**Product**

A powered four-wheel mecanum car base for 8 mm building bricks, with a radio remote.

**Who it is for**

- Children from 8 and hobby builders who want their own brick models to move in every direction.
- A small brick brand sells it online and has it made under contract. It runs no repair service, so customers must be able to change wheels, and whatever breaks in a fall, at home without tools.

**Driving**

- Goes forward, sideways and diagonally, and turns on the spot.
- At least 0.4 m/s on a level floor; climbs a 15 degree ramp fully loaded.
- Runs 0.3 h; recharges by USB-C within 2 h.
- At least 12 mm of ground clearance, for rug edges.

**Building on it**

- A level deck of at least 8 x 8 studs that carries 0.5 kg of bricks.
- Takes a 50 N push when a brick is pressed on anywhere on that deck.
- Studs 4.85 mm across and 1.8 mm high; pin holes 4.9 mm; cross axles 4.78 mm across with 1.8 mm arms.
- Two powered outlets for add-on motors and lamps, each for a 2 x 2 stud plug with four contacts 2.4 mm apart.

**Size and mass**

- Car at most 180 x 155 x 65 mm.
- Remote at most 110 x 55 x 40 mm, on AAA cells.
- Complete set at most 420 g with cells.

**Volume and cost**

- 50,000 sets a year.
- Factory cost at most US$14 a set, packed.

**Environment and rules**

- Indoors, 5 to 35 °C, hard floors and short carpet.
- A fall from a table may break only a cheap part.
- EN 71, EN 62115 and ASTM F963; 2.4 GHz radio approval.

## Design

**What each wheel has to push**

I assume a car of 0.303 kg. With 0.5 kg of bricks it weighs 0.803 x 9.81 = 7.9 N. A 15 degree ramp takes 7.9 x sin 15° = 2.0 N, and I add a tenth of the weight for carpet, so 2.8 N in all. On wheels of 25.7 mm radius that is 2.8 x 0.0257 / 4 = 0.018 N m each. The 0.4 m/s needs 149 rpm.

The harsher case is a hand pressing on a brick. A 50 N push on the corner stud of the deck, 36 mm forward and 28 mm to the side, puts about 31 N on the nearest wheel. With its share of the weight that wheel carries 33 N.

**Four motors in an eight-stud body**

The cost aim rules out four finished metal gearmotors. I take open brushed motors of size 130 and mould the gears. The body is eight studs wide, 63.8 mm. Two such motors laid across it end to end need 2 x 38 = 76 mm of shaft, which doesn't fit. Laid across it side by side, all four take 80 mm of length, and the two in each pair sit at different distances from the axle, so they need two different gear trains. Lengthwise, with axes 22.8 mm apart, each pair fits beside its own wheels. The price is a crown gear to turn the corner.

The train is 8 to 30, 9 to 32 and 9 to 34 teeth, or 50.4 to 1. The motor runs free at about 8,600 rpm behind its bridge, so the wheel turns at 170 rpm and the car does 0.46 m/s. The bridge limits each motor to 0.74 A, where it gives 2.2 mN m. At an assumed 73% efficiency the wheel gets 0.0022 x 50.4 x 0.73 = 0.08 N m at peak; I rate it at 0.03, against the 0.018 needed. Driving forward on the level, a loaded wheel slips at about 1.97 N x 0.8 x cos 45° x 0.0257 m = 0.029 N m, so I leave out a slip clutch. Only a blocked wheel sees the peak: 0.08 / 0.0085 = 9.4 N on a tooth face 4 mm wide, about 17 MPa at the root, where damp nylon yields at about 40.

Acetal meshes with nylon at every stage. The crown and middle gears turn on 1.5 mm steel pins; the output gear runs in plain split bearings of the ABS housing. Everything drops in from above before the cover closes. Front and rear units are the same parts turned end for end, which halves the tooling for the most complicated mouldings.

**Rollers, and an axle of steel**

Each wheel has eight barrel rollers at 45 degrees. A roller with a tyre 19.5 mm long follows the wheel's circle over about 34 of its 45 degrees. Between rollers the wheel sinks 25.7 x (1 - cos 5.5°) = 0.12 mm. With six such rollers it would sink 0.66 mm and the car would rattle. Ten would nearly close the gap but add 24 small parts to each car, since a roller is a core, a tyre and a pin. Eight is the compromise.

The tyre is TPE moulded over a polypropylene core. The 1.5 mm pin spans 20.1 mm between lugs; with 33 N in the middle it sees 500 MPa, and 620 with the 41 N from the outermost low stud, so it is hardened steel. Two hub halves trap the pins, and one screw closes them.

The wheel pushes on to a cross axle 24 mm long, of zinc-plated mild steel, gripped by crush ribs at both ends. It is meant to pull off by hand. The wheel's disc stands 11.6 mm off the body, so a one-stud beam still fits over the side holes. That overhang costs bending: 33 N x 25.6 mm on a section modulus of about 7 mm³ is 120 MPa, more than the roughly 110 MPa I allow damp glass-filled nylon. Mild steel yields at about 235 MPa, and adds some 8 g a car. For a push on the centre line over the cell, 26 mm forward, the wheel load is 20 N and the stress 74 MPa.

**A stiff deck over a soft cell**

Running 0.3 h on 0.6 Ah allows 2.0 A, or 0.5 A a motor. A flat lithium pouch of 42 x 25 x 7 mm does that and fits between the front motors and the deck; round cells would raise the deck. But the pouch must not carry the hand that presses bricks on. Two ribs under the deck stop 0.05 mm above rails on the front drive unit, so a push goes through the unit to the wheels. Between them the 1.5 mm deck spans 26.4 mm. Taken as a strip as wide as the ribs are long, 30.7 mm, it sees 50 x 26.4 / 4 / 11.5 = 29 MPa, below ABS's yield of about 40. But one stud can take the whole push, and under the studs' bores the deck is only 1.1 mm thick: the peak there has to be worked out, and the deck thickened if it nears yield. By the same strip the deck can sag about 1 mm, so foam above the cell would pass on part of a push, and a squeezed lithium cell can catch fire. The cell therefore has a single pad, 0.5 mm thick, under it: of the 9.7 mm under the deck, 9.7 - 7 - 0.5 = 2.2 mm stays free above the cell, room for the sag and for a pouch that swells by a tenth with age, but glue alone has to hold it down in a fall; if the fall test tears it loose, it needs a strap. The upper shell's side holes are blind, so no brick axle can reach the cell.

The main board sits on the rear drive unit. Eight phosphor bronze springs stand on it and rise through slots in the deck to form the two outlets, so the upper shell carries no wires. Six bridge outputs at 0.74 A, 0.5 A for the outlets' supply and 0.03 A for the controller add up to 4.97 A, just under the 5 A fuse; the cell therefore has two leads to each pole. A resetting fuse holds less when warm, so its hold current inside a car at 35 °C must be looked up, and the bridges' limit lowered to suit. The motor leads are too short to reach the wrong side's socket. The charge board, with USB-C and the power switch, hangs in a pod under the middle. Its five-core link runs down a duct between the drive units. No lead crosses a moving joint.

**A remote that leans toward the player**

Two AAA cells lie side by side behind the keys. Their wedge-shaped bay tilts the face 20 degrees when the remote stands on a table. Ten keys press silicone domes, and their feet end the stroke on the board, so a hard thumb doesn't crush the contacts. The toy rules want a tool to reach the cells, so the door has a captive screw.

**Making and closing it**

At 50,000 sets a year moulds pay for every plastic part, and blanking and forming tools for the 400,000 contacts. The axles are parted off a drawn cross bar. Walls are mostly 1.2 to 1.5 mm with 0.6 degrees of draft, and side holes need slides. Apart from the door's, every screw is a plain 2 mm tapping screw, which suits contract assembly by hand.

The charge board and drive units go into the lower shell from above, then the main board, plugs and cell. The upper shell closes over them with eight screws from below. Axles and wheels push on last. To change the cell, those eight screws come out, the deck lifts off, and the cell unplugs and peels away.

**Where it stands against the brief**

- Forward, sideways, diagonal: the wheels give all three; how straight it runs is to be tested.
- Turning on the spot: met. The top rollers form an X, so the wheels' forces pass (56.5 + 56) x 0.71 = 80 mm from the car's centre. In a diamond they would pass within (56.5 - 56) x 0.71 = 0.4 mm of it, and only roller friction would hold the heading. To go left, the controller runs the front right and rear left wheels forward and the other two backward; for the forward left diagonal only the first two run. The leaflet, not drawn yet, must show the X, since a wheel changed at home could go on the wrong side.
- Speed: 0.46 m/s free; loaded, to be tested. Ramp: the torque is enough, 0.018 of 0.03 N m; grip and heading are to be tested.
- Run time and charging: 0.6 Ah at 0.4 A is 1.5 h plus the taper; both to be tested.
- Clearance: met, 13.8 mm under the drive units against 12.
- Deck: met, 9 x 8 full studs against 8 x 8. The 0.5 kg payload: met, at most 4.9 x 0.61 + 0.7 = 3.7 N on a wheel, with the bricks on a corner, which bends the axle to 14 of its 235 MPa.
- 50 N push: over the cell, 26 mm forward, the axle holds on paper, at 74 of 235 MPa, but the deck isn't shown to until its peak stress is known. The cell takes no share, since 1 mm of sag and 0.7 mm of swelling fit into its 2.2 mm. At the deck's corners and at the front end's outer studs, where nylon would be overstressed, the steel axle sees at most 150 of its 235 MPa: on the outermost low stud, 60 mm forward and 28 mm to the side, a push puts 39 N on the nearest wheel, 41 N with its share of the weight, and 41 x 25.6 / 7 = 150 MPa. The sockets in gear and hub take the same bending and are still to be worked out. The rear deck is to be tested.
- Brick, outlet, USB-C and AAA interfaces: met by their sizes (studs 4.85 x 1.8 mm, cross axles 4.78 mm with 1.8 mm arms, contacts 2.4 mm apart), except the pin holes. Draft narrows those from 4.94 to 4.81 mm against the 4.9 asked, so their cores must grow if pins bind; fits and grip to be tested.
- Car: met, 163.4 x 139 x 55.5 mm of 180 x 155 x 65. Remote: met, 94.2 x 46.8 x 33 mm of 110 x 55 x 40.
- Mass: 371 of 420 g estimated for the set; to be weighed.
- Wheel change without tools: the pull-off force is to be tested. Axle change without tools: a snapped nylon axle would miss it, since only 0.6 mm lies between gear and hub and the broken ends would stay sunk in their sockets. The steel one bends and won't snap, but it passes a harder blow to gear, hub and housing. The wheel, which changes by hand, must then be what breaks; the fall test must show that, and that a bent axle still pulls out.
- The fall, temperature and carpet: to be tested. There are no seals.
- Toy rules and radio approval: to be tested.
- Volume: served by moulding and stamping; capacity to be tested in a pilot run.
- Cost: not costed; a parts and assembly costing against the US$14 has to come before tooling. Open motors, moulded gears in plain bearings, one drive unit used twice and one screw diameter serve it; the steel axles add to it.

design.py (build123d, millimetres) builds the pieces and their assembly, and ends with product, the parts list, where each made piece names the folder of its shop programs. Its other words: bodies: what moves as one, the first standing still; joins: how the copies of a body hold; joints: a tree, each at 0 in the pose drawn; stops: copies that meet at the end of a range; couples: gears, screws, belts and cables; rolls: how it runs on the floor; cables: drawn only; order: each copy with the way it comes from, and how far; show: about six seconds of the product at work; along: threaded on before the wire is fixed; beside: lies by the product; bends: pressed aside as the other moves; carries: the load of its use; yearly: how many are made in a year; spec: the ratings, loads, sizes and flows of such a product; drives: what moves each axis; tools: tool points with their payload. Part 1 of 3:

FILE: design.py
"""Four-wheel mecanum chassis for building bricks, with its radio remote."""

from collections import namedtuple
from functools import cache
from math import acos, atan2, cos, degrees, pi, radians, sin, sqrt, tan

from build123d import *


# Brick system: studs, pin holes and cross axles of the common 8 mm standard
PITCH, PLAY = 8, 0.1
STUD_D, STUD_H, STUD_BORE, STUD_EDGE = 4.85, 1.8, 3, 0.25
PIN_HOLE_D, PIN_HOLE_L, PIN_RECESS_D, PIN_RECESS_H, PIN_TUBE_D = 4.9, 7.1, 6.2, 0.8, 7
CROSS_D, CROSS_ARM, CROSS_PLAY, CROSS_CORNER = 4.78, 1.8, 0.06, 0.4
CROSS_SEAT, CROSS_GRIP = 3, 0.02  # the length that grips an axle's tips, and how far a brick hole's ribs stand into them
BARB_D, BARB_ROOM = 5.6, 1.05  # room for a pin's barbs behind its hole

# Mouldings, and bosses for 2 mm tapping screws
DRAFT, WALL, THIN, RIB, LEAD_IN = 0.6, 1.5, 1.3, 1.2, 0.3
PILOT_D, CLEAR_D, HEAD_ROOM_D, BOSS_D, WELL_D = 1.6, 2.3, 4.4, 4.2, 6.6
PEG_D, PEG_PLAY = 1.8, 0.06  # locating pegs
CRUSH_D, CRUSH = 0.8, 0.05  # crush ribs in push fits, and how far each stands into what it grips

# Wheels; heights are taken from the wheel's middle plane
WHEEL_R, WHEEL_X, WHEEL_Y = 25.7, 7 * PITCH, 56.5
ROLLERS, ROLLER_SLANT, ROLLER_ORBIT = 8, 45, 20.5
ROLLER_L, ROLLER_END_D, ROLLER_FLOAT = 19.5, 8.3, 0.3
CORE_D, CORE_END_D, CORE_PROUD = 7, 5, 0.1
ROLLER_PIN_D, ROLLER_PIN_L, ROLLER_BORE = 1.5, 26, 1.7
POCKET_GRIP, POCKET_PLAY, POCKET_FLARE = 0.04, 0.06, 20  # of the pins' pockets in the inner and the outer hub
HUB_FACE, HUB_SKIN, HUB_LOW, LOBE_R = 13, 1.8, 4.5, 24.5
LOBE = [(21.5, -7), (21.3, -14), (22.2, -18.5), (LOBE_R, -23), (24, -28), (23.2, -32), (21.8, -35)]  # radius, angle from the roller
FACET_APEX, FACET_CORNER, FACET_DEPTH = (15.5, -38.5), (23.8, -21), 3.3
LUG_R = 2.3
RING_TOP_R, RING_R, RING_FLOOR = 15, 12.7, 11
DISH_R, DISH_NOTCH_R, DISH_FLOOR, DISH_SPOKES, DISH_TURN = 9.8, 8.3, 7.5, 6, 6
CAP_R, CAP_TOP, CAP_BORE = 3.9, 9.5, 4.5
DRUM_R, HUB_POST_D, HUB_SEAT, HUB_DOGS, DOG_H = 14.3, 7.4, 2, 4, 2.5
AXLE_L, AXLE_START = 3 * PITCH, 19.9
AXLE_RIB, AXLE_RELIEF_D = 0.2, 2.2  # the width of the crush ribs in the axle's sockets, and the room for the pip left where it is parted off
# The wheels pull off their axles. They stand with their top rollers in an X, and so also spin the car on the spot.
WHEEL_PHASE = {(-1, -1): 78, (1, -1): 99, (-1, 1): 99, (1, 1): 99}  # first roller, from the car's middle upward

# Shells; heights are taken from the seam
SEAM_Z = WHEEL_R + 1.5 * PITCH
HALF_L, HALF_W = 8.5 * PITCH - PLAY, 4 * PITCH - PLAY
DECK_X, SPINE_X, SPINE_Y = 5 * PITCH - PLAY, 7.5 * PITCH - PLAY, 2 * PITCH - PLAY
DECK_Z, SHOULDER_Z, LEDGE_Z = 16, 6.4, 8
TOP_HOLE_Z, MID_HOLE_Z, RAIL_HOLE_Z = 12, -4, -20
TUBE_Y = HALF_W - PIN_HOLE_L
GUARD_Y = TUBE_Y - BARB_ROOM - 1.05  # the back of the floor that shuts the upper side holes
LOWER_X, FLOOR_Z, RAIL_X, RAIL_R = 5.5 * PITCH - PLAY, -15.6, 12.3, 3.7
BOTTOM_Z = RAIL_HOLE_Z - RAIL_R
POD_X, POD_Y = 12.8, 23.9
SLOT_W, SLOT_Z = 5, -14.2
USB_Z, USB_W, USB_H = -19, 9.3, 3.6  # USB-C receptacle, 8.94 x 3.26, with room for a plug's grip of 12.35 x 6.5
PORT_X, PORT_W, PORT_L, PORT_POCKET = -44.4, 5.6, 12.8, (3.2, 9.6)  # 2 x 2 stud accessory socket, four contacts
PORT_FLOOR, CONTACT_PITCH, CONTACT_SLOT = DECK_Z - 0.2, 2.4, 1.4
CONTACT_YS = [s * PITCH + (k - 1.5) * CONTACT_PITCH for s in (-1, 1) for k in range(4)]
MARK_AT = (-36, -12)
SHELL_SCREWS = [(i * PITCH, j * 27.6) for i in (-1, 1) for j in (-1, 1)]

# Drive unit; sizes are taken from the wheel axle, x toward the car's end
MODULE, PRESSURE, SHIFT, BACKLASH = 0.5, 20, 0.4, 0.1
Z_MOTOR, Z_CROWN, Z_PINION, Z_MIDDLE, Z_OUTPUT = 8, 30, 9, 32, 34
MOTOR_Y, MOTOR_Z, MOTOR_X = 11.4, 7, -26.8
MOTOR_D, MOTOR_FLATS, MOTOR_L, MOTOR_NOSE, MOTOR_TAIL = 20.1, 15.1, 25, (6.15, 1.6), (10, 2.3)  # size 130 (FA-130)
SHAFT_D, SHAFT_L, SHAFT_OUT = 2, 38, 9.4
TAG_X, TAG_Y, TAG_H = MOTOR_X - MOTOR_L + 1.2, 3, 1.5
PINION_X, PINION_L, PINION_BORE = MOTOR_X + 1.9, 4, 1.98
KNURL_D, KNURL_RIDGES = 2.08, 12
MIDDLE_DROP, MESH_IN = 11, 0.08  # the spur gears stand closer by MESH_IN, since their bearings' play lets them part
OUTPUT_SPAN, MIDDLE_SPAN = (MODULE * (teeth + Z_PINION) / 2 - MESH_IN for teeth in (Z_OUTPUT, Z_MIDDLE))
MIDDLE_AT = (-OUTPUT_SPAN * cos(radians(MIDDLE_DROP)), -OUTPUT_SPAN * sin(radians(MIDDLE_DROP)))
CROWN_AT = (MIDDLE_AT[0] - sqrt(MIDDLE_SPAN**2 - (MOTOR_Z - MIDDLE_AT[1]) ** 2), MOTOR_Z)
CROWN_RIM, CROWN_TIP, CROWN_ROOT, CROWN_DISC = (7.2, 8.1), 1.75, 2.75, 1.1
CHEEK_IN, CHEEK_OUT, CHEEK_T, END_FLOAT = 10.5, 22.2, 2.9, 0.1
MIDDLE_FACE, OUTPUT_FACE = (15.5, 17.5), (17.9, 21.9)
GEAR_PIN_D, GEAR_PIN_L, GEAR_PIN_Y, GEAR_BORE, GEAR_HUB_D, CROWN_HUB_D = 1.5, 16, 8.4, 1.7, 3.6, 3.3
JOURNAL_D, JOURNAL_PLAY, STUB_Y = 7, 0.25, 8.9
GATE_D, RELIEF_D, RELIEF_H = 2.2, 2.6, 0.7  # the gates on the gears' inner ends, and the reliefs in which their vestiges run free
RELIEF_Y = CHEEK_IN - RELIEF_H
BLOCK, BLOCK_R, BLOCK_TOP = 1.5 * PITCH - PLAY, 11, SEAM_Z - WHEEL_R
NOSE_X, NOSE_Y, SUMP_X, HOOD_X, ROOF_Z = MOTOR_X - MOTOR_L - WALL, 23.6, -21.5, (-48.5, -5.3), 16.8
TRAY_Z = FLOOR_Z + WALL + BLOCK_TOP
LUG_X, LUG_Z, LUG_HALF = PITCH, TOP_HOLE_Z + BLOCK_TOP, PITCH / 2 - PLAY
COVER_SCREWS, END_SCREWS, EAR_SCREWS = [(-16, 0), (-0.5, 0)], [(6, -13.6), (6, 13.6)], [(-36, -26.6), (-36, 26.6)]
COVER_PEGS, PEG_LUG, LUG_T = [(-23, -25.4), (-23, 25.4)], 2.1, 2.5
JOINT_X, DUCT_Y = 0.2 - WHEEL_X, 4.9  # where the two units meet, and the duct that they leave for the link

# Boards, cell and switch; heights from the seam
MAIN_Z, BOARD_T, MAIN_X, MAIN_Y, TONGUE_X, TONGUE_Y, WING_X, WING_Y = 6.7, 1, (-37.5, -9), 25, -50, 13.6, -20, 29.5
MAIN_TOP, ROOF_TOP = MAIN_Z + BOARD_T, ROOF_Z - BLOCK_TOP
MAIN_SCREWS, MAIN_PEGS = [(-23, -21.2), (-23, 21.2)], [(-28, -21.2), (-28, 21.2)]
SEAT_X, SEAT_Y = (-50, -20), 12.9  # two rails on each drive unit: the rear pair carries the board, the front pair the deck
DECK_POST, DECK_POST_D = (-47.5, 0), 2  # it finds the board, so that the sockets lie over their contacts
HEAD_H, OVER_PARTS = 1.65, MAIN_TOP + 2.8  # of a screw's head; how low the deck's ribs come over the board
CHARGE_T, CHARGE_X, CHARGE_Y = 0.8, 10.3, (-22.2, 18.5)
CHARGE_Z = USB_Z + 1.6
CHARGE_SCREWS, LAMPS, LAMP_HOLE_D = [(-6.5, -10), (6.5, 7)], [(-7, 1), (-7, 9)], 1.6
CELL_SIZE, CELL_X, PAD_SIZE = (42, 25, 7), 34, (30, 20, 0.5)  # 702540 pouch with its protection board
CELL_Z = ROOF_TOP + PAD_SIZE[2]  # the room above the cell is for the deck's sag and the cell's swelling
Switch = namedtuple("Switch", "length width depth lever")
JS102, SS12 = Switch(9, 3.5, 3.6, 2), Switch(8.5, 3.7, 3.5, 3)  # slide switches JS102011SAQN and SS12D00G3
LEVER, SWITCH_TRAVEL = 1.5, 2
POWER_Y, KNOB, KNOB_FLANGE = 18.4, (3.5, 3.5, 6.6), (9.6, 5.6, 1.2)
CHARGE_SLIDE = 0.6  # the charge board comes down so far off its place, and slides its socket into the port
KNOB_Y = POWER_Y + CHARGE_SLIDE + 0.05
POWER_Z = CHARGE_Z - JS102.width / 2
USB_SHELL, USB_MOUTH = (8.94, 3.2, 6.8), -23.4  # width, height and length of the USB-C receptacle

# Side-entry sockets of the JST PH, XH and SH series, along the main board's front edge
Socket = namedtuple("Socket", "ways pitch width length height legs hole")  # legs: how far they stand behind the mouth
PH4, XH5, SH5 = Socket(4, 2, 9.9, 7.6, 4.8, 6.25, 0.75), Socket(5, 2.5, 14.9, 11.5, 6.1, 7.6, 0.95), Socket(5, 1, 7, 4.3, 2.9, 0, 0)
MOTOR_SOCKET_YS, CELL_SOCKET_Y, LINK_SOCKET_Y = (-17.4, 17.4), -3.95, 7.95
SOCKETS = [*((PH4, y) for y in MOTOR_SOCKET_YS), (XH5, CELL_SOCKET_Y), (SH5, LINK_SOCKET_Y)]
PLUG_OUT, PLUG_GRIP, POST_L = 2, 0.04, 3.4
GROOVE_X, GROOVE_Y = (-17.8, -14.1), 21.3  # in the drive unit's roof, under the sockets' solder posts
LINK_PADS = [(0, 2 * k) for k in range(-2, 3)]

# Socket contacts: spring blades that lean on the edge of their slots; sizes from the hole and the board's top
CONTACT_T, CONTACT_R, CONTACT_W, CONTACT_ROOT_W = 0.3, 0.6, 1.1, 1.8
CONTACT_TAIL_W, CONTACT_TAIL_L, CONTACT_TAIL_X = 0.7, 1.8, 0.18  # its bend holds the tail against the far side of its hole
CONTACT_SHOULDER, CONTACT_TAPER, CONTACT_KNEE, CONTACT_TIP, CONTACT_PROUD = 0.9, (1, 6), 9, 0.95, 0.4
CONTACT_LEAN, CONTACT_KINK, CONTACT_FREE = 6, 35, 2  # degrees; with a plug in, it presses with 1.2 N
KNEE_X = CONTACT_PROUD - PORT_POCKET[0] / 2 - CONTACT_T / 2
CONTACT_LIP = KNEE_X + CONTACT_T / 2 - (MAIN_TOP + CONTACT_KNEE - PORT_FLOOR) * tan(radians(CONTACT_LEAN))

# Leads; heights from the seam
BEND = 3.5  # radius, in diameters
MOTOR_DROP_X, MOTOR_LEAD_Z, LINK_Z, LINK_STEP = 2.2, 3.6, 0.5, 0.8

# Remote; heights are taken from its seam
REMOTE_X, REMOTE_CORNER_X, REMOTE_Y, WAIST_Y = 47, 39.8, 23.4, 22.6
RIM_Z, DOME_Z, FACE_Z, RING_Z, CROSS_Z, PANEL_Z, CEILING_Z = 1.6, 4, 5, 6.2, 7.8, 5.8, 3.4
PAD_X, FACE_R, RING_OUT, RING_IN, FACE_Y = 3 * PITCH, 18.7, 16.6, 14.3, (-18, 20)
CROSS_W, CROSS_L, STUD_ROW = 12.2, 28, 2.5 * PITCH
KEY_FROM, KEY_TO, KEY_W, KEY_TOP, KEY_AT = 4.9, 12.2, 8.3, 9, 8.4
KEY_PLAY, KEY_TRAVEL, FLANGE_T, FLANGE_W = 0.2, 1.05, 1, 0.7
KEY_Z = CEILING_Z - FLANGE_T
SQUARE_KEY, SQUARE_TOP, SQUARE_KEYS = 6.1, 6.3, [(-5.3, -12.6), (5.3, -12.6)]
ARROW_KEYS = [(s * PAD_X, a) for s in (-1, 1) for a in (90, 0, 270, 180)]
KEY_SPOTS = [(x + KEY_AT * cos(radians(a)), KEY_AT * sin(radians(a))) for x, a in ARROW_KEYS] + SQUARE_KEYS
FOOT_D, FOOT_L, ARROW_FEET, SQUARE_FEET = 1.2, 2.4, [(7.8, -4.2), (7.8, 4.2)], [(-3, -3), (3, 3)]  # they end the stroke on the board
PANEL_W, PANEL_Y, PINHOLE_AT = 11.6, (-8.2, 18), (0, 18.9)
SLIDER_Y, SLIDER_ROOM, SLIDER_W, SLIDER_L, RIDGE_R, SWITCH_Y = 1.4, 2.7, 6.9, 7.4, 7, 1.7
BACK_Z, BEAM_X, TILT, REMOTE_SWING, REMOTE_AT = -2 * RAIL_R, 47.1, 20, 1.5, (-2.2, -120)
REMOTE_BOARD_Z, MAT_T = -1.4, 0.8
MAT_Z = REMOTE_BOARD_Z + BOARD_T
PILL_D, PILL_T, PILL_Z, DOME_PRELOAD = 2.5, 0.5, MAT_Z + 1, 0.15
SLIDER_Z = MAT_Z + SS12.depth + 0.2
REMOTE_BOARD_X, REMOTE_BOARD_Y = 38, (-17, 20.6)
BOARD_POSTS = [*SQUARE_KEYS, *((i * PAD_X, y) for i in (-1, 1) for y in (-KEY_AT, 10.2))]
REMOTE_SCREWS, REMOTE_SEAT = [(i * 36, j * 15.8) for i in (-1, 1) for j in (-1, 1)], -4
HUMP_X, HUMP_Y, BAY_X, BAY_TOP, DOOR_T = 33.7, (-2, WAIST_Y - 0.2), 24.8, -4.9, 1.5
AAA_D, AAA_L, AAA_YS, AAA_Z = 10.3, 44.3, (4.9, 15.5), -10.2  # IEC R03 cell
PLATE_T, PLATE_W, PLATE_H, TANG_W, TAB_L = 0.4, 7.6, 9, 3, 3
TANG_L = THIN + TAB_L + (0.75 * pi - 3) * PLATE_T  # before it is bent over
BRIDGE_YS = tuple(y - sum(AAA_YS) / 2 for y in AAA_YS)
COIL_D, COIL_WIRE, COIL_FREE = 4, 0.4, 8  # its end coil bears within the least minus flat of an IEC R03 cell, 4.3 across
COIL_L = 2 * (BAY_X - PLATE_T) - AAA_L
LEAD_PADS, LEAD_LOOP = [(-5, 10), (-5, 13)], (-19, -10.8, -11)  # under the board, for the cells' plus and minus
DOOR_SCREW, DOOR_SEAT = (29.35, sum(AAA_YS) / 2), -16.4
DOOR_SCREW_L, NECK_D, NECK_L, KEEPER_D = 8, 1.4, 4, 1.65  # the captive screw's thread cuts its way through the door once, and stays behind it

LOW = (Align.CENTER, Align.CENTER, Align.MIN)
SIDES = (-1, 1)


# Sketches and features that several pieces share


def polar(r, angle):
    return r * cos(radians(angle)), r * sin(radians(angle))


def rect(xs, ys, r=0):
    """A rectangle between two x and two y; a single number stands for plus and minus."""
    (x0, x1), (y0, y1) = (sorted(v) if isinstance(v, tuple) else (-v, v) for v in (xs, ys))
    with BuildSketch() as s, Locations(((x0 + x1) / 2, (y0 + y1) / 2)):
        RectangleRounded(x1 - x0, y1 - y0, r) if r else Rectangle(x1 - x0, y1 - y0)
    return s.sketch


def discs(d, *places):
    with BuildSketch() as s, Locations(*places or [(0, 0)]):
        Circle(d / 2)
    return s.sketch


def shape(*points, r=0):
    with BuildSketch() as s:
        Polygon(*points, align=None)
        if r:
            fillet(s.vertices(), r)
    return s.sketch


def slot(length, width, *places):
    with BuildSketch() as s, Locations(*places or [(0, 0)]):
        SlotOverall(length, width)
    return s.sketch


def crosses(fit, *places, corner=0):
    """The section of the cross axle, larger by fit."""
    with BuildSketch() as one:
        Rectangle(2 * CROSS_D, CROSS_ARM + fit)
        Rectangle(CROSS_ARM + fit, 2 * CROSS_D)
        if corner:
            fillet(one.vertices().sort_by_distance((0, 0, 0))[:4], corner)
        Circle((CROSS_D + fit) / 2, mode=Mode.INTERSECT)
    with BuildSketch() as s, Locations(*places or [(0, 0)]):
        add(one.sketch)
    return s.sketch


def crush_ribs(across, crush=CRUSH):
    """Four ribs that grip a shank of that width."""
    return discs(CRUSH_D, *[polar((across + CRUSH_D) / 2 - crush, 90 * k) for k in range(4)])


def lever_socket():
    return rect(LEVER / 2 + 0.05, LEVER / 2 + 0.05) - crush_ribs(LEVER)


def drafted(sketch, z0, z1, mode=Mode.ADD, on=Plane.XY, draft=DRAFT):
    """Extrudes a sketch from z0 to z1; it narrows by the draft on the way."""
    way, solids = Vector(0, 0, z1 - z0), []
    for face in (Pos(0, 0, z0) * sketch).faces():
        solid = Solid.extrude(face, way)
        if draft:
            walls = [f for f in solid.faces() if abs(f.normal_at().Z) < 0.5]
            solid = solid.draft(walls, Plane((0, 0, z0), z_dir=way), draft)
        solids.append(on.location * solid)
    add(solids, mode=mode)


def straight(sketch, z0, z1, mode=Mode.ADD, on=Plane.XY):
    drafted(sketch, z0, z1, mode, on, 0)


def turned(points, mode=Mode.ADD):
    """Revolves a profile of (radius, z) about Z."""
    revolve(Plane.XZ * shape(*points), Axis.Z, mode=mode)


def blended(sketch, z0, z1, r, draft=DRAFT):
    """Adds a boss whose top edge is rounded."""
    with BuildPart() as boss:
        drafted(sketch, z0, z1, draft=draft)
        fillet(boss.edges().group_by(Axis.Z)[-1], r)
    add(boss.part)


def pilots(places, mouth, floor):
    """Cored holes for tapping screws, with a lead-in."""
    drafted(discs(PILOT_D + abs(floor - mouth) * tan(radians(DRAFT)), *places), mouth, floor, Mode.SUBTRACT)
    drafted(discs(PILOT_D + 2 * LEAD_IN, *places), mouth, mouth + (LEAD_IN if floor > mouth else -LEAD_IN), Mode.SUBTRACT, draft=45)


def pin_holes(places, face, on=Plane.XZ):
    """Cores for a row of pin holes in the face at that height, and for the pockets between them."""
    straight(discs(PIN_RECESS_D, *places), face + 1, face - PIN_RECESS_H, on=on)
    drafted(discs(PIN_HOLE_D + 0.06, *places), face, face - PIN_HOLE_L - 0.2, on=on)
    for (x0, z), (x1, _) in zip(places, places[1:]):
        with BuildSketch() as pocket:
            add(rect((x0 + 2, x1 - 2), (z - 2.6, z + 2.6)))
            add(discs(PIN_TUBE_D + 0.2, (x0, z), (x1, z)), mode=Mode.SUBTRACT)
        straight(pocket.sketch, face + 1, face - 2.5, on=on)


def cross_holes(places, face, depth, on=Plane.XZ):
    """Cores for cross holes; four ribs at the far end of each grip a brick axle."""
    with BuildPart() as core:
        drafted(crosses(CROSS_PLAY + 2 * (depth + 0.1) * tan(radians(DRAFT)), corner=CROSS_CORNER), face + 0.1, face - depth)
        straight(crush_ribs(CROSS_D, CROSS_GRIP), face - depth, face - depth + CROSS_SEAT + 1, Mode.SUBTRACT)
    add([on.location * Pos(*at) * core.part for at in places])


def studs(places, z, hollow=True):
    with BuildPart() as stud:
        straight(discs(STUD_D) - discs(STUD_BORE) if hollow else discs(STUD_D), z, z + STUD_H)
        fillet(stud.edges().group_by(Axis.Z)[-1], STUD_EDGE)
    with Locations(*places):
        add(stud.part)
    if hollow:
        straight(discs(STUD_BORE, *places), z, z - 0.4, Mode.SUBTRACT)


def pegs(places, z0, z1):
    """Locating pegs with pointed tips."""
    straight(discs(PEG_D, *places), z0, z1 - 0.6)
    drafted(discs(PEG_D, *places), z1 - 0.6, z1, draft=30)


def both_sides(cores, about=Plane.XZ):
    return [cores, cores.mirror(about)]


def on_ends(places):
    """Where places on a drive unit lie in the shells."""
    return [(s * (WHEEL_X + x), y) for s in SIDES for x, y in places]


def on_unit(xs):
    """Where places along the car's rear half lie on a drive unit."""
    return tuple(-x - WHEEL_X for x in xs)


# Shells


def upper_form(wall=0):
    """Shoulders, ledges, deck and spine, smaller by the wall."""
    with BuildPart() as p:
        for x, y, z in ((HALF_L, HALF_W, SHOULDER_Z), (HALF_L, SPINE_Y, LEDGE_Z), (DECK_X, HALF_W, DECK_Z), (SPINE_X, SPINE_Y, DECK_Z)):
            drafted(rect(x - wall, y - wall), 0, z - wall)
    return p.part


def upper_side_cores():
    with BuildPart() as p:
        pin_holes([(k * PITCH, TOP_HOLE_Z) for k in (-1, 0, 1)], HALF_W - 0.1)
        cross_holes([(k * PITCH, TOP_HOLE_Z) for k in (-2, 2)], HALF_W - 0.1, PITCH)
    return p.part


def contact_slots():
    return [Pos(PORT_X, y) * rect((0.4 - PORT_W / 2, CONTACT_LIP), CONTACT_SLOT / 2) for y in CONTACT_YS]


def port_recesses():
    """The sockets' pockets with their contact slots and grooves, and the round mark beside them."""
    with BuildPart() as p:
        for s in SIDES:
            straight(Pos(PORT_X, s * PITCH) * rect(PORT_POCKET[0] / 2, PORT_POCKET[1] / 2), DECK_Z + STUD_H, PORT_FLOOR)
        for y, opening in zip(CONTACT_YS, contact_slots()):
            straight(opening, DECK_Z + STUD_H, DECK_Z - WALL / 2)
            straight(Pos(PORT_X, y) * rect((1, PORT_POCKET[0] / 2 + 0.3), CONTACT_SLOT / 2), DECK_Z + STUD_H, PORT_FLOOR)
        straight(discs(4.4, MARK_AT), DECK_Z + 1, DECK_Z - 0.4)
    return p.part


def deck_ribs():
    """They box the cell in, and lead what presses on the deck past it and past the board's parts to the drive units."""
    under, (head, foot) = DECK_Z - WALL, (CELL_X + s * (CELL_SIZE[0] / 2 + 0.4) for s in SIDES)
    front, rear, side = WHEEL_X + HOOD_X[0] + 0.7, MAIN_SCREWS[0][0], SEAT_Y + 0.3
    drafted(rect((front, front + RIB), GUARD_Y + 0.5), under, TOP_HOLE_Z)  # an arch over the cell's leads
    for s in SIDES:
        drafted(rect((front, front + RIB), (s * 9.4, s * (GUARD_Y + 0.5))), under, ROOF_TOP + 0.05)
        drafted(rect((front + 0.5, DECK_X - 0.5), (s * side, s * (side + RIB + 0.2))), under, MAIN_Z + 0.05)
        for xs, end in (((front + 0.5, head), head), ((foot, SPINE_X - 1), foot)):
            drafted(rect(xs, (s * 9.6, s * 10.6)), under, CELL_Z + 2)
            straight(shape((end - 0.8, CELL_Z + 2), (end + 0.8, CELL_Z + 2), (end, CELL_Z + 3.5)), -s * 9.5, -s * 10.7, Mode.SUBTRACT, Plane.XZ)
    drafted(rect((rear - RIB / 2, rear + RIB / 2), HALF_W - 0.5), under, OVER_PARTS)
    drafted(discs(3, *MAIN_SCREWS), under, MAIN_TOP + HEAD_H + 0.1)
    drafted(rect((rear, front + 0.5), (LINK_SOCKET_Y - RIB / 2, LINK_SOCKET_Y + RIB / 2)), under, MAIN_TOP + SH5.height + 0.6)
    drafted(rect((DECK_POST[0], rear), RIB / 2), under, OVER_PARTS)
    drafted(discs(DECK_POST_D + 0.9, DECK_POST), under, MAIN_TOP + 0.3)
    straight(discs(DECK_POST_D, DECK_POST), MAIN_TOP + 0.3, MAIN_Z - 0.6)
    drafted(discs(DECK_POST_D, DECK_POST), MAIN_Z - 0.6, ROOF_TOP + 0.05, draft=20)


@cache
def make_upper_shell():
    under = DECK_Z - WALL
    tube_z = TOP_HOLE_Z - RAIL_R
    with BuildPart() as p:
        add(upper_form())
        add(upper_form(WALL), mode=Mode.SUBTRACT)
        deck_ribs()
        for s in SIDES:  # the blocks that carry the side holes and shut them, with pockets for the pins' barbs
            drafted(rect(2 * PITCH + RAIL_R, (s * GUARD_Y, s * (HALF_W - 0.5))), under, tube_z)
            for x in (-PITCH, 0, PITCH):
                pocket = Pos(x, s * (TUBE_Y - BARB_ROOM / 2)) * rect(BARB_D / 2 + 0.1, BARB_ROOM / 2 + 0.05)
                drafted(pocket, tube_z, TOP_HOLE_Z + BARB_D / 2, Mode.SUBTRACT)
        for x, y in SHELL_SCREWS:
            drafted(rect((x - BOSS_D / 2, x + BOSS_D / 2), (y * (1 - BOSS_D / 2 / abs(y)), y / abs(y) * (HALF_W - 0.5)), 1), tube_z, 0)
        with BuildPart():  # bosses for the drive units' screws
            drafted(discs(BOSS_D + 0.2, *on_ends(END_SCREWS)), LEDGE_Z - 1, 0)
            add(upper_form(0.3), mode=Mode.INTERSECT)
        pilots(SHELL_SCREWS, 0, 7.4)
        pilots(on_ends(END_SCREWS), 0, 6.1)
        for s in SIDES:  # notches for the drive units' lugs
            drafted(rect((s * (SPINE_X - 0.05), s * (HALF_L + 1)), LUG_HALF + 0.25), 0, LEDGE_Z, Mode.SUBTRACT)
        add(both_sides(upper_side_cores()), mode=Mode.SUBTRACT)
        grid = [((i + 0.5) * PITCH, (j + 0.5) * PITCH) for i in range(-8, 8) for j in range(-4, 4)]
        spine = [(x, y) for x, y in grid if abs(y) < SPINE_Y]
        wings = [(x, y) for x, y in grid if abs(y) > SPINE_Y]
        studs([(x, y) for x, y in spine if PITCH - DECK_X < x < SPINE_X - 1] + [(x, y) for x, y in wings if abs(x) < DECK_X], DECK_Z)
        studs([(x, y) for x, y in wings if abs(x) > DECK_X], SHOULDER_Z)
        studs([(x, y) for x, y in spine if x == -6.5 * PITCH], DECK_Z, hollow=False)
        for s in SIDES:  # accessory sockets: a frame with two keys
            straight(Pos(PORT_X, s * PITCH) * (rect(PORT_W / 2, PORT_L) & discs(PORT_L)), DECK_Z, DECK_Z + STUD_H)
            for y in (-2.5, 2.5):
                straight(Pos(PORT_X + PORT_W / 2, s * PITCH + y) * rect((-0.5, 1.1), 1.3), DECK_Z, DECK_Z + STUD_H - 0.4)
        add(port_recesses(), mode=Mode.SUBTRACT)
        for opening in contact_slots():  # funnels that catch the contacts
            drafted(opening, under + WALL / 2, under, Mode.SUBTRACT, draft=-22)
    return p.part


def lower_form():
    """The tub, the pod under its middle and the four rails."""
    with BuildPart() as p:
        drafted(rect(LOWER_X, HALF_W), 0, BOTTOM_Z)
        drafted(rect(LOWER_X + 1, TUBE_Y), BOTTOM_Z, FLOOR_Z, Mode.SUBTRACT)
        drafted(rect(RAIL_X, HALF_W + 1), BOTTOM_Z, FLOOR_Z, Mode.SUBTRACT)
        fillet(p.edges().group_by(Axis.Z)[0].filter_by(Axis.Y), RAIL_R - 0.2)
        drafted(rect(POD_X, POD_Y, WALL), FLOOR_Z, BOTTOM_Z)
        fillet(p.faces().filter_by(Plane.XY).group_by(Axis.Z)[0].sort_by(SortBy.AREA)[-1].edges(), 0.6)
    return p.part


def lower_side_cores(side):
    """What the slide on that side forms; the near one has the charging port, the far one the switch's slot."""
    with BuildPart() as p:
        pin_holes([(0, MID_HOLE_Z)], HALF_W)
        for s in SIDES:
            pin_holes(sorted((s * k * PITCH, RAIL_HOLE_Z) for k in range(2, 6)), HALF_W - 0.2)
        drafted(rect(SLOT_W / 2, (SLOT_Z, MID_HOLE_Z - 2)) - discs(PIN_TUBE_D + 0.2, (0, MID_HOLE_Z)), HALF_W + 0.1, TUBE_Y + RIB, on=Plane.XZ)
        knob = rect((KNOB[0] + SWITCH_TRAVEL) / 2 + 0.3, (POWER_Z - KNOB[1] / 2 - 0.2, POWER_Z + KNOB[1] / 2 + 0.2))
        straight(slot(USB_W, USB_H, (0, USB_Z)) if side < 0 else knob, POD_Y + 1, POD_Y - WALL - 0.2, on=Plane.XZ)
    return p.part if side < 0 else p.part.mirror(Plane.XZ)


def shell_screw_wells():
    with BuildPart() as p:
        drafted(discs(HEAD_ROOM_D + 0.2, *SHELL_SCREWS), FLOOR_Z, -WALL)
        straight(discs(CLEAR_D, *SHELL_SCREWS), -WALL, 0)
    return p.part


@cache
def make_lower_shell():
    floor, pod_floor, inner = FLOOR_Z + WALL, BOTTOM_Z + THIN, HALF_W - WALL
    ear_z = MOTOR_Z - WALL - BLOCK_TOP
    with BuildPart() as p:
        add(lower_form())
        drafted(rect(LOWER_X + 1, inner), 0, floor, Mode.SUBTRACT)
        drafted(rect(POD_X - WALL, POD_Y - WALL), floor, pod_floor, Mode.SUBTRACT)
        drafted(rect(USB_W / 2 + 0.2, (0.95 - POD_Y, 0)), floor, USB_Z - USB_H / 2 - 0.2, Mode.SUBTRACT)  # the USB socket's way down
        for s in SIDES:
            straight(rect((s * (WHEEL_X + SUMP_X - 0.2), s * HALF_L), TUBE_Y - 0.2), floor, FLOOR_Z, Mode.SUBTRACT)  # for the gear sump
            drafted(rect(PITCH + WELL_D / 2 + 0.2, (s * TUBE_Y, s * (HALF_W - 0.5))), floor, 0)  # middle hole and screw wells
            for x in (-38, -28, 28, 38):  # ribs that find the upper shell
                drafted(rect((x - 0.75, x + 0.75), (s * (inner - 2.2), s * (inner + 0.5))), floor, 0)
                drafted(rect((x - 0.6, x + 0.6), (s * (inner - 2), s * (inner - 0.15))), 0, 1.8, draft=5)
        drafted(discs(WELL_D + 0.4, *SHELL_SCREWS), floor, 0)
        for x, y in on_ends(EAR_SCREWS):
            drafted(rect((x - 2.2, x + 2.2), (y * (1 - 2.3 / abs(y)), y / abs(y) * (inner + 0.8)), 1), floor, ear_z)
        drafted(discs(BOSS_D + 0.2, *CHARGE_SCREWS), pod_floor, CHARGE_Z)
        pilots(on_ends(EAR_SCREWS), ear_z, floor + 0.2)
        pilots(CHARGE_SCREWS, CHARGE_Z, BOTTOM_Z + 0.8)
        straight(discs(LAMP_HOLE_D, *LAMPS), pod_floor, BOTTOM_Z, Mode.SUBTRACT)  # for the charger's two lamps
        add(shell_screw_wells(), mode=Mode.SUBTRACT)
        add([lower_side_cores(s) for s in SIDES], mode=Mode.SUBTRACT)
    return p.part


# Drive unit


def block_form(inset, ys, bottom):
    """The lower half of the end block, its outer corner rounded."""
    with BuildPart() as p:
        drafted(rect(BLOCK - inset, ys), 0, bottom)
        fillet(p.edges().group_by(Axis.Z)[0].sort_by(Axis.X)[-1], BLOCK_R - inset)
    return p.part


def peg_lugs():
    with BuildSketch() as s:
        for x, y in COVER_PEGS:
            add(Location((x, y * (1 - 0.5 / abs(y))), 90) * slot(2 * PEG_LUG + 1, 2 * PEG_LUG))
    return s.sketch


def housing_form():
    with BuildPart() as p:
        drafted(rect((NOSE_X, -BLOCK + 2), NOSE_Y), MOTOR_Z, TRAY_Z)
        drafted(rect((SUMP_X, -BLOCK + 2), NOSE_Y), MOTOR_Z, -BLOCK)
        for s in SIDES:  # pads behind the crown gears' pins
            drafted(rect((CROWN_AT[0] - 2.3, -BLOCK + 2), (s * (NOSE_Y - 1), s * (NOSE_Y + 1.8))), MOTOR_Z, MOTOR_Z - LUG_T)
            for y in (DUCT_Y, NOSE_Y - THIN - 0.1):  # with the other unit's, these wall the link's duct and shut the shell's middle holes
                drafted(rect((JOINT_X, NOSE_X + 1), (s * y, s * (y + THIN))), MOTOR_Z, TRAY_Z)
        drafted(peg_lugs(), MOTOR_Z, MOTOR_Z - LUG_T)
        drafted(rect((-BLOCK - 0.15, BLOCK), HALF_W), MOTOR_Z, 0, Mode.SUBTRACT)
        add(block_form(0, HALF_W, -BLOCK))
        for x, y in EAR_SCREWS:
            straight(rect((x - 3, x + 3), (y * (1 - 4.2 / abs(y)), y * (1 + 2.8 / abs(y))), 1), MOTOR_Z, MOTOR_Z - WALL)
    return p.part


def flared(d, x, z):
    """A split bore, with a lead-in on each side of the split."""
    tip = d / 2 + LEAD_IN
    u, v = polar(d / 2, degrees(acos(d / 2 / tip)) - 3)
    return Pos(x, z) * (discs(d) + shape((tip, 0), (u, v), (-u, v), (-tip, 0), (-u, -v), (u, -v)))


def seats():
    """Cuts the half bores that housing and cover share: motor noses, output journals, the crown gears' pins and the reliefs for the gates."""
    pin = (GEAR_PIN_Y - 0.1, GEAR_PIN_Y + GEAR_PIN_L + 0.1)
    for s in SIDES:
        straight(flared(MOTOR_NOSE[0] + 0.1, s * MOTOR_Y, MOTOR_Z), MOTOR_X - 0.5, MOTOR_X + 2, Mode.SUBTRACT, Plane.YZ)
        straight(flared(JOURNAL_D + JOURNAL_PLAY, 0, 0), s * (CHEEK_OUT - 1), s * (HALF_W + 1), Mode.SUBTRACT, Plane.XZ)
        straight(flared(GEAR_HUB_D + JOURNAL_PLAY, 0, 0), s * (STUB_Y - 2 * END_FLOAT), s * (CHEEK_IN + 1), Mode.SUBTRACT, Plane.XZ)  # its floor takes the wheel's inward thrust
        straight(flared(GEAR_PIN_D + 0.04, *CROWN_AT), s * pin[0], s * pin[1], Mode.SUBTRACT, Plane.XZ)
        straight(discs(RELIEF_D), s * (CHEEK_IN - CHEEK_T - 1), s * STUB_Y, Mode.SUBTRACT, Plane.XZ)
        straight(discs(RELIEF_D, CROWN_AT), s * RELIEF_Y, s * (CHEEK_IN + 1), Mode.SUBTRACT, Plane.XZ)


def housing_wells():
    """What is cored from below: screw wells, holes in the ears, and the feet of the cover's bosses."""
    seat = BLOCK_TOP - 2 * THIN
    with BuildPart() as p:
        drafted(discs(HEAD_ROOM_D + 0.4, *END_SCREWS), -BLOCK, seat)
        straight(discs(CLEAR_D, *END_SCREWS), seat, seat + THIN)
        straight(discs(CLEAR_D, *EAR_SCREWS), MOTOR_Z - WALL, MOTOR_Z)
        drafted(discs(2.4, *COVER_SCREWS), -BLOCK, -2)
    return p.part


@cache
def make_gear_housing():
    floor, tray = -BLOCK + 1.2, MOTOR_Z - MOTOR_FLATS / 2
    with BuildPart() as p:
        add(housing_form())
        drafted(rect((MOTOR_X + WALL, -BLOCK + 3), CHEEK_OUT + 0.1), MOTOR_Z, tray, Mode.SUBTRACT)
        drafted(rect((SUMP_X + THIN, -BLOCK + 3), CHEEK_OUT + 0.1), MOTOR_Z, floor, Mode.SUBTRACT)
        add(block_form(THIN, CHEEK_OUT + 0.1 - MOTOR_Z * tan(radians(DRAFT)), floor), mode=Mode.SUBTRACT)
        for s in SIDES:
            add(block_form(THIN, (s * (NOSE_Y + 0.1), s * (HALF_W - WALL)), floor), mode=Mode.SUBTRACT)
            drafted(rect((MOTOR_X - MOTOR_L - 0.15, MOTOR_X + 0.1), (s * (MOTOR_Y - MOTOR_D / 2 - 0.4), s * CHEEK_OUT)), MOTOR_Z, tray, Mode.SUBTRACT)
            straight(flared(MOTOR_TAIL[0] + 0.1, s * MOTOR_Y, MOTOR_Z), NOSE_X - 1, NOSE_X + 2, Mode.SUBTRACT, Plane.YZ)
            drafted(rect((JOINT_X, NOSE_X + 1), (s * (NOSE_Y - THIN - 0.1), s * (NOSE_Y - 0.1))), MOTOR_Z, BLOCK_TOP + MID_HOLE_Z + PIN_HOLE_D / 2)
            cheek = (s * (CHEEK_IN - CHEEK_T), s * CHEEK_IN)
            drafted(rect((CROWN_AT[0] - 2.3, 3.3), cheek), floor - 0.3, 0)
            drafted(rect((CROWN_AT[0] - 2.3, CROWN_AT[0] + 2.6), cheek), floor - 0.3, MOTOR_Z)
            drafted(rect((-BLOCK + 0.5, MIDDLE_AT[0] + 2.4), (s * (NOSE_Y - 0.5), s * (NOSE_Y + 2))), floor - 0.3, 0)
        for s in SIDES:  # the middle gear's pin drops into a slot, and its gate into a wider one
            drop, relief = (Location((MIDDLE_AT[0], MIDDLE_AT[1] + 2), 90) * slot(width + 4, width) for width in (GEAR_PIN_D + 0.04, RELIEF_D))
            mouth = Pos(MIDDLE_AT[0], 0) * shape((-GEAR_PIN_D / 2 - LEAD_IN, 0), (GEAR_PIN_D / 2 + LEAD_IN, 0), (0, -2))
            straight(drop + mouth, s * (GEAR_PIN_Y - 0.1), s * (GEAR_PIN_Y + GEAR_PIN_L + 0.1), Mode.SUBTRACT, Plane.XZ)
            straight(relief, s * RELIEF_Y, s * (CHEEK_IN + 1), Mode.SUBTRACT, Plane.XZ)
            for xs, z in (((CROWN_AT[0] - 3, -BLOCK), MOTOR_Z), ((-BLOCK, 5), 0)):  # lead-ins for the gears' hubs
                drafted(rect(xs, (s * (CHEEK_IN - LEAD_IN - 0.15), s * (CHEEK_OUT + LEAD_IN + 0.1))), z, z - 0.9, Mode.SUBTRACT, draft=30)
        pegs(COVER_PEGS, MOTOR_Z, MOTOR_Z + LUG_T)
        with BuildPart():  # posts for the screws into the upper shell
            drafted(discs(WELL_D + 0.4, *END_SCREWS), floor - 0.3, BLOCK_TOP - THIN)
            straight(rect((0, BLOCK), (-BLOCK, -1)) - Pos(BLOCK - BLOCK_R, BLOCK_R - BLOCK) * discs(2 * BLOCK_R - THIN), -HALF_W, HALF_W, Mode.SUBTRACT, Plane.XZ)
        drafted(discs(BOSS_D + 0.3, *COVER_SCREWS), floor - 0.3, MOTOR_Z)
        pilots(COVER_SCREWS, MOTOR_Z, -0.5)
        seats()
        add(housing_wells(), mode=Mode.SUBTRACT)
    return p.part


def cover_form():
    with BuildPart() as p:
        drafted(rect(BLOCK, HALF_W), 0, BLOCK_TOP)
        drafted(rect(HOOD_X, NOSE_Y), MOTOR_Z, ROOF_Z)
        for s in SIDES:
            drafted(rect((CROWN_AT[0] - 2.3, -BLOCK + 1), (s * (NOSE_Y - 1), s * (NOSE_Y + 1.8))), MOTOR_Z, MOTOR_Z + LUG_T)
        drafted(peg_lugs(), MOTOR_Z, MOTOR_Z + LUG_T)
        with BuildPart() as lug:
            drafted(rect((LUG_X - LUG_HALF + 0.1, LUG_X + LUG_HALF - 0.2), LUG_HALF), BLOCK_TOP, LUG_Z + LUG_HALF)
            fillet(lug.edges().group_by(Axis.Z)[-1].sort_by(Axis.X)[-1], 3.4)
    return p.part


def cover_side_cores(side):
    """Two pin holes and a cross hole; the near slide also carries the core of the lug's cross hole."""
    with BuildPart() as p:
        for x in (-PITCH, PITCH):
            pin_holes([(x, PITCH)], HALF_W - 0.1)
        cross_holes([(0, PITCH)], HALF_W, PIN_HOLE_L + 0.2)
        if side < 0:
            cross_holes([(LUG_X - 0.1, LUG_Z)], LUG_HALF, 2 * LUG_HALF)
    return p.part if side < 0 else p.part.mirror(Plane.XZ)


def board_places(places):
    return [(*on_unit([x]), y) for x, y in places]


def cover_wells():
    """What is cored from above: screw wells and holes, and the groove for the main board's solder posts."""
    with BuildPart() as p:
        drafted(rect(on_unit(GROOVE_X), GROOVE_Y, 0.5), ROOF_Z, BLOCK_TOP + MAIN_TOP - POST_L - 0.6)
        drafted(discs(PILOT_D + 0.04, *board_places(MAIN_SCREWS)), BLOCK_TOP + MAIN_Z, MOTOR_Z + MOTOR_FLATS / 2)
        drafted(discs(PILOT_D + 2 * LEAD_IN, *board_places(MAIN_SCREWS)), BLOCK_TOP + MAIN_Z, BLOCK_TOP + MAIN_Z - LEAD_IN, draft=45)
        for (x, y), top in zip(COVER_SCREWS, (ROOF_Z, BLOCK_TOP)):
            drafted(discs(HEAD_ROOM_D + 0.2, (x, y)), top, MOTOR_Z + THIN)
        straight(discs(CLEAR_D, *COVER_SCREWS), MOTOR_Z + THIN, MOTOR_Z)
        straight(discs(CLEAR_D, *END_SCREWS), BLOCK_TOP, BLOCK_TOP - THIN)
    return p.part


@cache
def make_gear_cover():
    ceiling, hood, flat, seat = BLOCK_TOP - THIN, ROOF_Z - 1.2, MOTOR_Z + MOTOR_FLATS / 2, BLOCK_TOP + MAIN_Z
    (screw_x, _), (groove_end, groove_start) = board_places(MAIN_SCREWS)[0], on_unit(GROOVE_X)
    with BuildPart() as p:
        add(cover_form())
        drafted(rect((-BLOCK - 1, BLOCK - THIN), CHEEK_OUT + 0.1), 0, ceiling, Mode.SUBTRACT)
        drafted(rect((MOTOR_X + WALL, HOOD_X[1] - THIN), CHEEK_OUT + 0.1), 0, hood, Mode.SUBTRACT)
        drafted(rect((HOOD_X[0] - 1, MOTOR_X + 0.22), CHEEK_OUT + 0.1), 0, hood, Mode.SUBTRACT)
        drafted(rect((LUG_X - 2.6, LUG_X + 2.2), LUG_HALF - THIN), ceiling, LUG_Z - RAIL_R, Mode.SUBTRACT)
        for s in SIDES:
            drafted(rect(BLOCK - THIN, (s * (NOSE_Y - 0.05), s * (HALF_W - WALL))), 0, PITCH - RAIL_R, Mode.SUBTRACT)
            drafted(rect(BLOCK - THIN, (s * (NOSE_Y - 0.05), s * TUBE_Y)), 0, ceiling, Mode.SUBTRACT)  # room for the pins' barbs
            cheek = (s * (CHEEK_IN - CHEEK_T), s * CHEEK_IN)
            drafted(rect((CROWN_AT[0] - 2.3, -BLOCK + 1), cheek), hood + 0.3, MOTOR_Z)
            drafted(rect((-BLOCK - 0.2, HOOD_X[1] - 0.6), cheek), hood + 0.3, 0)
            drafted(rect((HOOD_X[1] - 2, 3.3), cheek), ceiling + 0.3, 0)
            for ys in ((GEAR_PIN_Y + 0.1, RELIEF_Y), (CHEEK_OUT + 0.2, NOSE_Y - 0.1)):  # fingers that hold the middle gear's pin down
                straight(Pos(MIDDLE_AT[0], 0) * rect(GEAR_PIN_D / 2 - 0.1, (s * ys[0], s * ys[1])), 0.5, MIDDLE_AT[1] + GEAR_PIN_D / 2 + 0.02)
            drafted(rect(on_unit(SEAT_X), (s * SEAT_Y, s * (SEAT_Y + RIB))), ROOF_Z, seat)
        for xs in ((screw_x - RIB / 2, screw_x + RIB / 2), (groove_start - RIB, groove_end + RIB)):  # ribs that bear on the motors
            straight(rect(xs, CHEEK_OUT + 0.5), hood, flat)
        for z0, z1 in ((hood, flat), (ROOF_Z, seat)):  # bosses and pegs for the main board
            straight(discs(BOSS_D, *board_places(MAIN_SCREWS)), z0, z1)
        straight(discs(PEG_D + 1, *board_places(MAIN_PEGS)), ROOF_Z, seat)
        pegs(board_places(MAIN_PEGS), seat, seat + BOARD_T + 0.8)
        straight(discs(PEG_D + PEG_PLAY, *COVER_PEGS), MOTOR_Z, MOTOR_Z + LUG_T, Mode.SUBTRACT)
        for (x, y), top in zip(COVER_SCREWS, (hood, ceiling)):
            drafted(discs(WELL_D + 0.2, (x, y)), top + 0.3, MOTOR_Z)
        seats()
        add(cover_wells(), mode=Mode.SUBTRACT)
        add([cover_side_cores(s) for s in SIDES], mode=Mode.SUBTRACT)
    return p.part


def involute(angle):
    return tan(angle) - angle


def half_tooth(teeth, shift, r):
    """Half the angle, in radians, that an involute tooth takes at radius r."""
    pressure, base = radians(PRESSURE), MODULE * teeth / 2 * cos(radians(PRESSURE))
    return (pi / 2 + 2 * shift * tan(pressure)) / teeth + involute(pressure) - involute(acos(min(base / r, 1)))


def spur(teeth, shift, addendum=1.0, dedendum=1.25):
    """An involute gear's outline with a tooth on +X and fully rounded roots; it gives half of the backlash."""
    pitch = MODULE * teeth / 2
    root, tip = pitch + MODULE * (shift - dedendum), pitch + MODULE * (shift + addendum)
    base = pitch * cos(radians(PRESSURE))
    foot = root + MODULE / 2 if shift > 0 else base
    at = lambda r, side, k=0: polar(r, 360 * k / teeth + side * degrees(half_tooth(teeth, shift, r) - BACKLASH / 4 / pitch))
    with BuildLine() as tooth:
        for side in SIDES:
            ThreePointArc(*(at(r, side) for r in (base, (base + tip) / 2, tip)))
            if base > foot:
                Line(at(foot, side), at(base, side))
        Line(at(tip, -1), at(tip, 1))
        ThreePointArc(at(foot, 1), polar(root, 180 / teeth), at(foot, -1, 1))
    with BuildSketch() as s:
        make_face([edge.rotate(Axis.Z, 360 * k / teeth) for k in range(teeth) for edge in tooth.edges()])
    return s.sketch


def pinion():
    return spur(Z_PINION, SHIFT, 0.9, 1.45)


def crown_section(r):
    """A crown tooth's section at radius r: the rack that meshes with the motor pinion there."""
    rolling = r * Z_MOTOR / Z_CROWN
    slope = tan(acos(MODULE * Z_CROWN / 2 * cos(radians(PRESSURE)) / r))
    half = pi * r / Z_CROWN - rolling * half_tooth(Z_MOTOR, SHIFT, rolling) - BACKLASH / 2
    tip, root = (half + (h - rolling) * slope for h in (CROWN_TIP, CROWN_ROOT))
    return Plane.YZ.offset(r) * shape((-tip, MOTOR_Y + CROWN_TIP), (tip, MOTOR_Y + CROWN_TIP), (root, MOTOR_Y + CROWN_ROOT), (-root, MOTOR_Y + CROWN_ROOT))


@cache
def make_motor_pinion():
    with BuildPart() as p:
        extrude(spur(Z_MOTOR, SHIFT, 0.8), PINION_L)
        straight(discs(PINION_BORE), 0, PINION_L, Mode.SUBTRACT)
    return p.part

# The gears' z is the distance from the car's middle plane.
@cache
def make_crown_gear():
    disc = MOTOR_Y + CROWN_ROOT
    with BuildPart() as tooth:
        loft([crown_section(r) for r in CROWN_RIM], ruled=True)
    with BuildPart() as p:
        straight(discs(2 * CROWN_RIM[1] + 0.1), disc, disc + CROWN_DISC)
        with PolarLocations(0, Z_CROWN):
            add(tooth.part)
        straight(pinion(), disc + CROWN_DISC, MIDDLE_FACE[1] + 0.2)
        drafted(discs(CROWN_HUB_D), disc, CHEEK_IN + END_FLOAT)
        drafted(discs(CROWN_HUB_D), MIDDLE_FACE[1] + 0.2, CHEEK_OUT - END_FLOAT)
        straight(discs(GEAR_BORE), CHEEK_IN, CHEEK_OUT, Mode.SUBTRACT)
    return p.part


@cache
def make_middle_gear():
    with BuildPart() as p:
        straight(spur(Z_MIDDLE, -SHIFT), *MIDDLE_FACE)
        straight(discs(12) - discs(6), MIDDLE_FACE[0], MIDDLE_FACE[0] + 0.6, Mode.SUBTRACT)
        straight(pinion(), MIDDLE_FACE[1], CHEEK_OUT - END_FLOAT)
        drafted(discs(GEAR_HUB_D), MIDDLE_FACE[0], CHEEK_IN + END_FLOAT)
        straight(discs(GEAR_BORE), CHEEK_IN, CHEEK_OUT, Mode.SUBTRACT)
    return p.part


def cross_socket(mouth, floor):
    """The seat of the cross axle: a lead-in, a guide that narrows all the way, four crush ribs at its end that grip the arms' tips, and a relief in its floor."""
    seat = floor + CROSS_SEAT
    ribs = rect(CROSS_D, AXLE_RIB / 2) + rect(AXLE_RIB / 2, CROSS_D) - discs(CROSS_D - 2 * CRUSH)
    straight(crosses(CROSS_PLAY) - ribs, seat, floor, Mode.SUBTRACT)
    straight(discs(AXLE_RELIEF_D), floor, floor - RELIEF_H, Mode.SUBTRACT)
    drafted(crosses(CROSS_PLAY), seat, mouth, Mode.SUBTRACT, draft=-DRAFT)
    drafted(discs(CROSS_D + 0.8), mouth, mouth - 0.8, Mode.SUBTRACT, draft=45)


@cache
def make_output_gear():
    end = HALF_W - 0.2
    with BuildPart() as p:
        straight(spur(Z_OUTPUT, -SHIFT), *OUTPUT_FACE)
        straight(discs(13) - discs(9), OUTPUT_FACE[1], OUTPUT_FACE[0] + 1.6, Mode.SUBTRACT)
        straight(discs(9), OUTPUT_FACE[1], CHEEK_OUT - END_FLOAT)  # thrust collar
        drafted(discs(JOURNAL_D + 0.1), OUTPUT_FACE[1], end)
        drafted(discs(GEAR_HUB_D + 0.1), OUTPUT_FACE[0], STUB_Y)
        cross_socket(end, AXLE_START)
    return p.part


@cache
def make_cross_axle():
    with BuildPart() as p:
        straight(crosses(0), 0, AXLE_L)
        r, c = CROSS_D / 2 + 0.1, 0.6
        turned([(0, 0), (r - c, 0), (r, c), (r, AXLE_L - c), (r - c, AXLE_L), (0, AXLE_L)], Mode.INTERSECT)
    return p.part


@cache
def make_motor():
    """Size 130, its shaft along +Z from the front face, its two solder tags on the +Y flat."""
    with BuildPart() as p:
        straight(discs(MOTOR_D) & rect(MOTOR_D, MOTOR_FLATS / 2), 0, -MOTOR_L)
        fillet(p.edges().group_by(Axis.Z)[-1], 0.8)
        straight(discs(MOTOR_NOSE[0]), 0, MOTOR_NOSE[1])
        straight(discs(MOTOR_TAIL[0]), -MOTOR_L, -MOTOR_L - MOTOR_TAIL[1])
        for s in SIDES:
            straight(Pos(s * TAG_Y, MOTOR_FLATS / 2) * rect(0.9, (-0.5, TAG_H)), TAG_X - MOTOR_X - 0.2, TAG_X - MOTOR_X + 0.2)
        straight(discs(SHAFT_D + 0.04), MOTOR_NOSE[1], -MOTOR_L - MOTOR_TAIL[1], Mode.SUBTRACT)
    return p.part


@cache
def make_motor_shaft():
    seat = PINION_X - MOTOR_X
    knurl = shape(*(polar((SHAFT_D + (-1) ** k * (KNURL_D - SHAFT_D)) / 2, 180 * k / KNURL_RIDGES) for k in range(2 * KNURL_RIDGES)))
    with BuildPart() as p:
        straight(discs(SHAFT_D), SHAFT_OUT - SHAFT_L, seat)
        straight(knurl, seat, seat + PINION_L)
        straight(discs(SHAFT_D), seat + PINION_L, SHAFT_OUT)
        chamfer(p.edges().group_by(Axis.Z)[-1], 0.2)
    return p.part


# Wheels: Z is the axle, pointing away from the wheel's middle plane in each hub half

# The first roller's frame: z along the roller, x radial
ROLLER_PLANE = Plane((ROLLER_ORBIT, 0, 0), (1, 0, 0), (0, -sin(radians(ROLLER_SLANT)), cos(radians(ROLLER_SLANT))))
LUG_FACE = ROLLER_L / 2 + ROLLER_FLOAT


def barrel(middle, end, half):
    with BuildPart() as p:
        with BuildSketch(Plane.XZ):
            with BuildLine():
                ThreePointArc((end, -half), (middle, 0), (end, half))
                Polyline((end, half), (0, half), (0, -half), (end, -half))
            make_face()
        revolve(axis=Axis.Z)
    return p.part


def core_form():
    return barrel(CORE_D / 2, CORE_END_D / 2, ROLLER_L / 2 + CORE_PROUD)


@cache
def make_roller_core():
    with BuildPart() as p:
        add(core_form())
        for s in SIDES:
            drafted(discs(ROLLER_BORE + 0.14), s * (ROLLER_L / 2 + CORE_PROUD), 0, Mode.SUBTRACT, draft=0.55)
    return p.part


def roller_form():
    """The barrel whose outline, set at 45 degrees, follows the wheel's circle."""
    with BuildPart() as p:
        add(barrel(WHEEL_R - ROLLER_ORBIT, ROLLER_END_D / 2, ROLLER_L / 2))
        fillet(p.edges().filter_by(Plane.XY), 0.3)
    return p.part


@cache
def make_roller_tyre():
    with BuildPart() as p:
        add(roller_form())
        add(core_form(), mode=Mode.SUBTRACT)
    return p.part


def star_prism(top):
    """The hub's outline of eight hooked lobes."""
    with BuildSketch() as s:
        with BuildLine():
            for k in range(ROLLERS):
                a, b, c, d, e, f, g, h = (polar(r, angle - 360 * k / ROLLERS) for r, angle in [*LOBE, (LOBE[0][0], LOBE[0][1] - 360 / ROLLERS)])
                Line(a, b)
                ThreePointArc(b, c, d)
                ThreePointArc(d, e, f)
                Polyline(f, g, h)
        make_face()
    with BuildPart() as p:
        drafted(s.sketch, HUB_LOW, top)
    return p.part


def nose_prism(top):
    """The outline of one lug's nose, where it looks out from under its lobe."""
    y, w = ROLLER_PLANE.z_dir.Y * LUG_FACE, LUG_R - 0.2
    with BuildPart() as p:
        drafted(Pos(ROLLER_ORBIT, y) * shape((-w, -2), (w - 0.6, -2), (w, -1), (w, 0.3), (w - 0.8, 1.1), (0.4, 1.45), (-w, 0.3)), HUB_LOW, top)
    return p.part


def facet_cutter():
    """The V-shaped notch between two lobes."""
    apex = Vector(*polar(*FACET_APEX), HUB_FACE)
    root = Vector(*polar(*LOBE[-1]), HUB_FACE - FACET_DEPTH)
    corners = [Vector(*polar(r, a), HUB_FACE) for r, a in (FACET_CORNER, (LOBE[0][0], LOBE[0][1] - 360 / ROLLERS))]
    points = [root, *(c + (c - root) * 0.1 for c in corners)]
    far = [apex + (v - apex) * 2 for v in points]
    tips = [apex, *far]
    return Solid(Shell([Face(Wire.make_polygon([v for v in tips if v is not left_out])) for left_out in tips])).fix()


@cache
def hub_star():
    """The faceted disc with its eight lugs and its drum, the same on both halves of a wheel."""
    under = HUB_FACE - HUB_SKIN
    with BuildPart() as lug:  # round below the roller's pin, and widening toward the disc
        with BuildSketch(ROLLER_PLANE.offset(LUG_FACE)):
            Circle(LUG_R)
            Polygon((-LUG_R + 0.02, -0.1), (LUG_R - 0.02, -0.1), (LUG_R + 0.3, 10), (-LUG_R - 0.3, 10), align=None)
        extrude(amount=10)
    with BuildPart() as hollow:
        straight(discs(2 * LOBE_R + 4), 0, under)
        with PolarLocations(0, ROLLERS):
            add(Pos(0, 0, -HUB_SKIN) * facet_cutter(), mode=Mode.SUBTRACT)
        with PolarLocations(0, ROLLERS):
            add(lug.part, mode=Mode.SUBTRACT)
    with BuildPart() as nose:
        add(nose_prism(under))
        straight(discs(2 * LUG_R), LUG_FACE, LUG_FACE + 6, Mode.INTERSECT, ROLLER_PLANE)
    with BuildPart() as p:
        add(star_prism(HUB_FACE))
        turned([(FACET_CORNER[0] - 0.1, HUB_FACE), (LOBE_R + 0.3, HUB_FACE - 4), (LOBE_R + 3, HUB_FACE - 4), (LOBE_R + 3, HUB_FACE)], Mode.SUBTRACT)
        with PolarLocations(0, ROLLERS):
            add(facet_cutter(), mode=Mode.SUBTRACT)
        add(hollow.part, mode=Mode.SUBTRACT)
        with PolarLocations(0, ROLLERS):
            add(nose.part)
        floor = RING_FLOOR - HUB_SKIN
        turned([(0, floor), (DRUM_R - WALL - 0.1, floor), (DRUM_R - WALL + 0.05, 0), (DRUM_R - 0.1, 0), (DRUM_R + 0.05, floor + 0.5), (DRUM_R + 1, under + 0.2), (0, under + 0.2)])
        turned([(0, RING_FLOOR), (RING_R, RING_FLOOR), (RING_TOP_R, HUB_FACE), (0, HUB_FACE)], Mode.SUBTRACT)
    return p.part
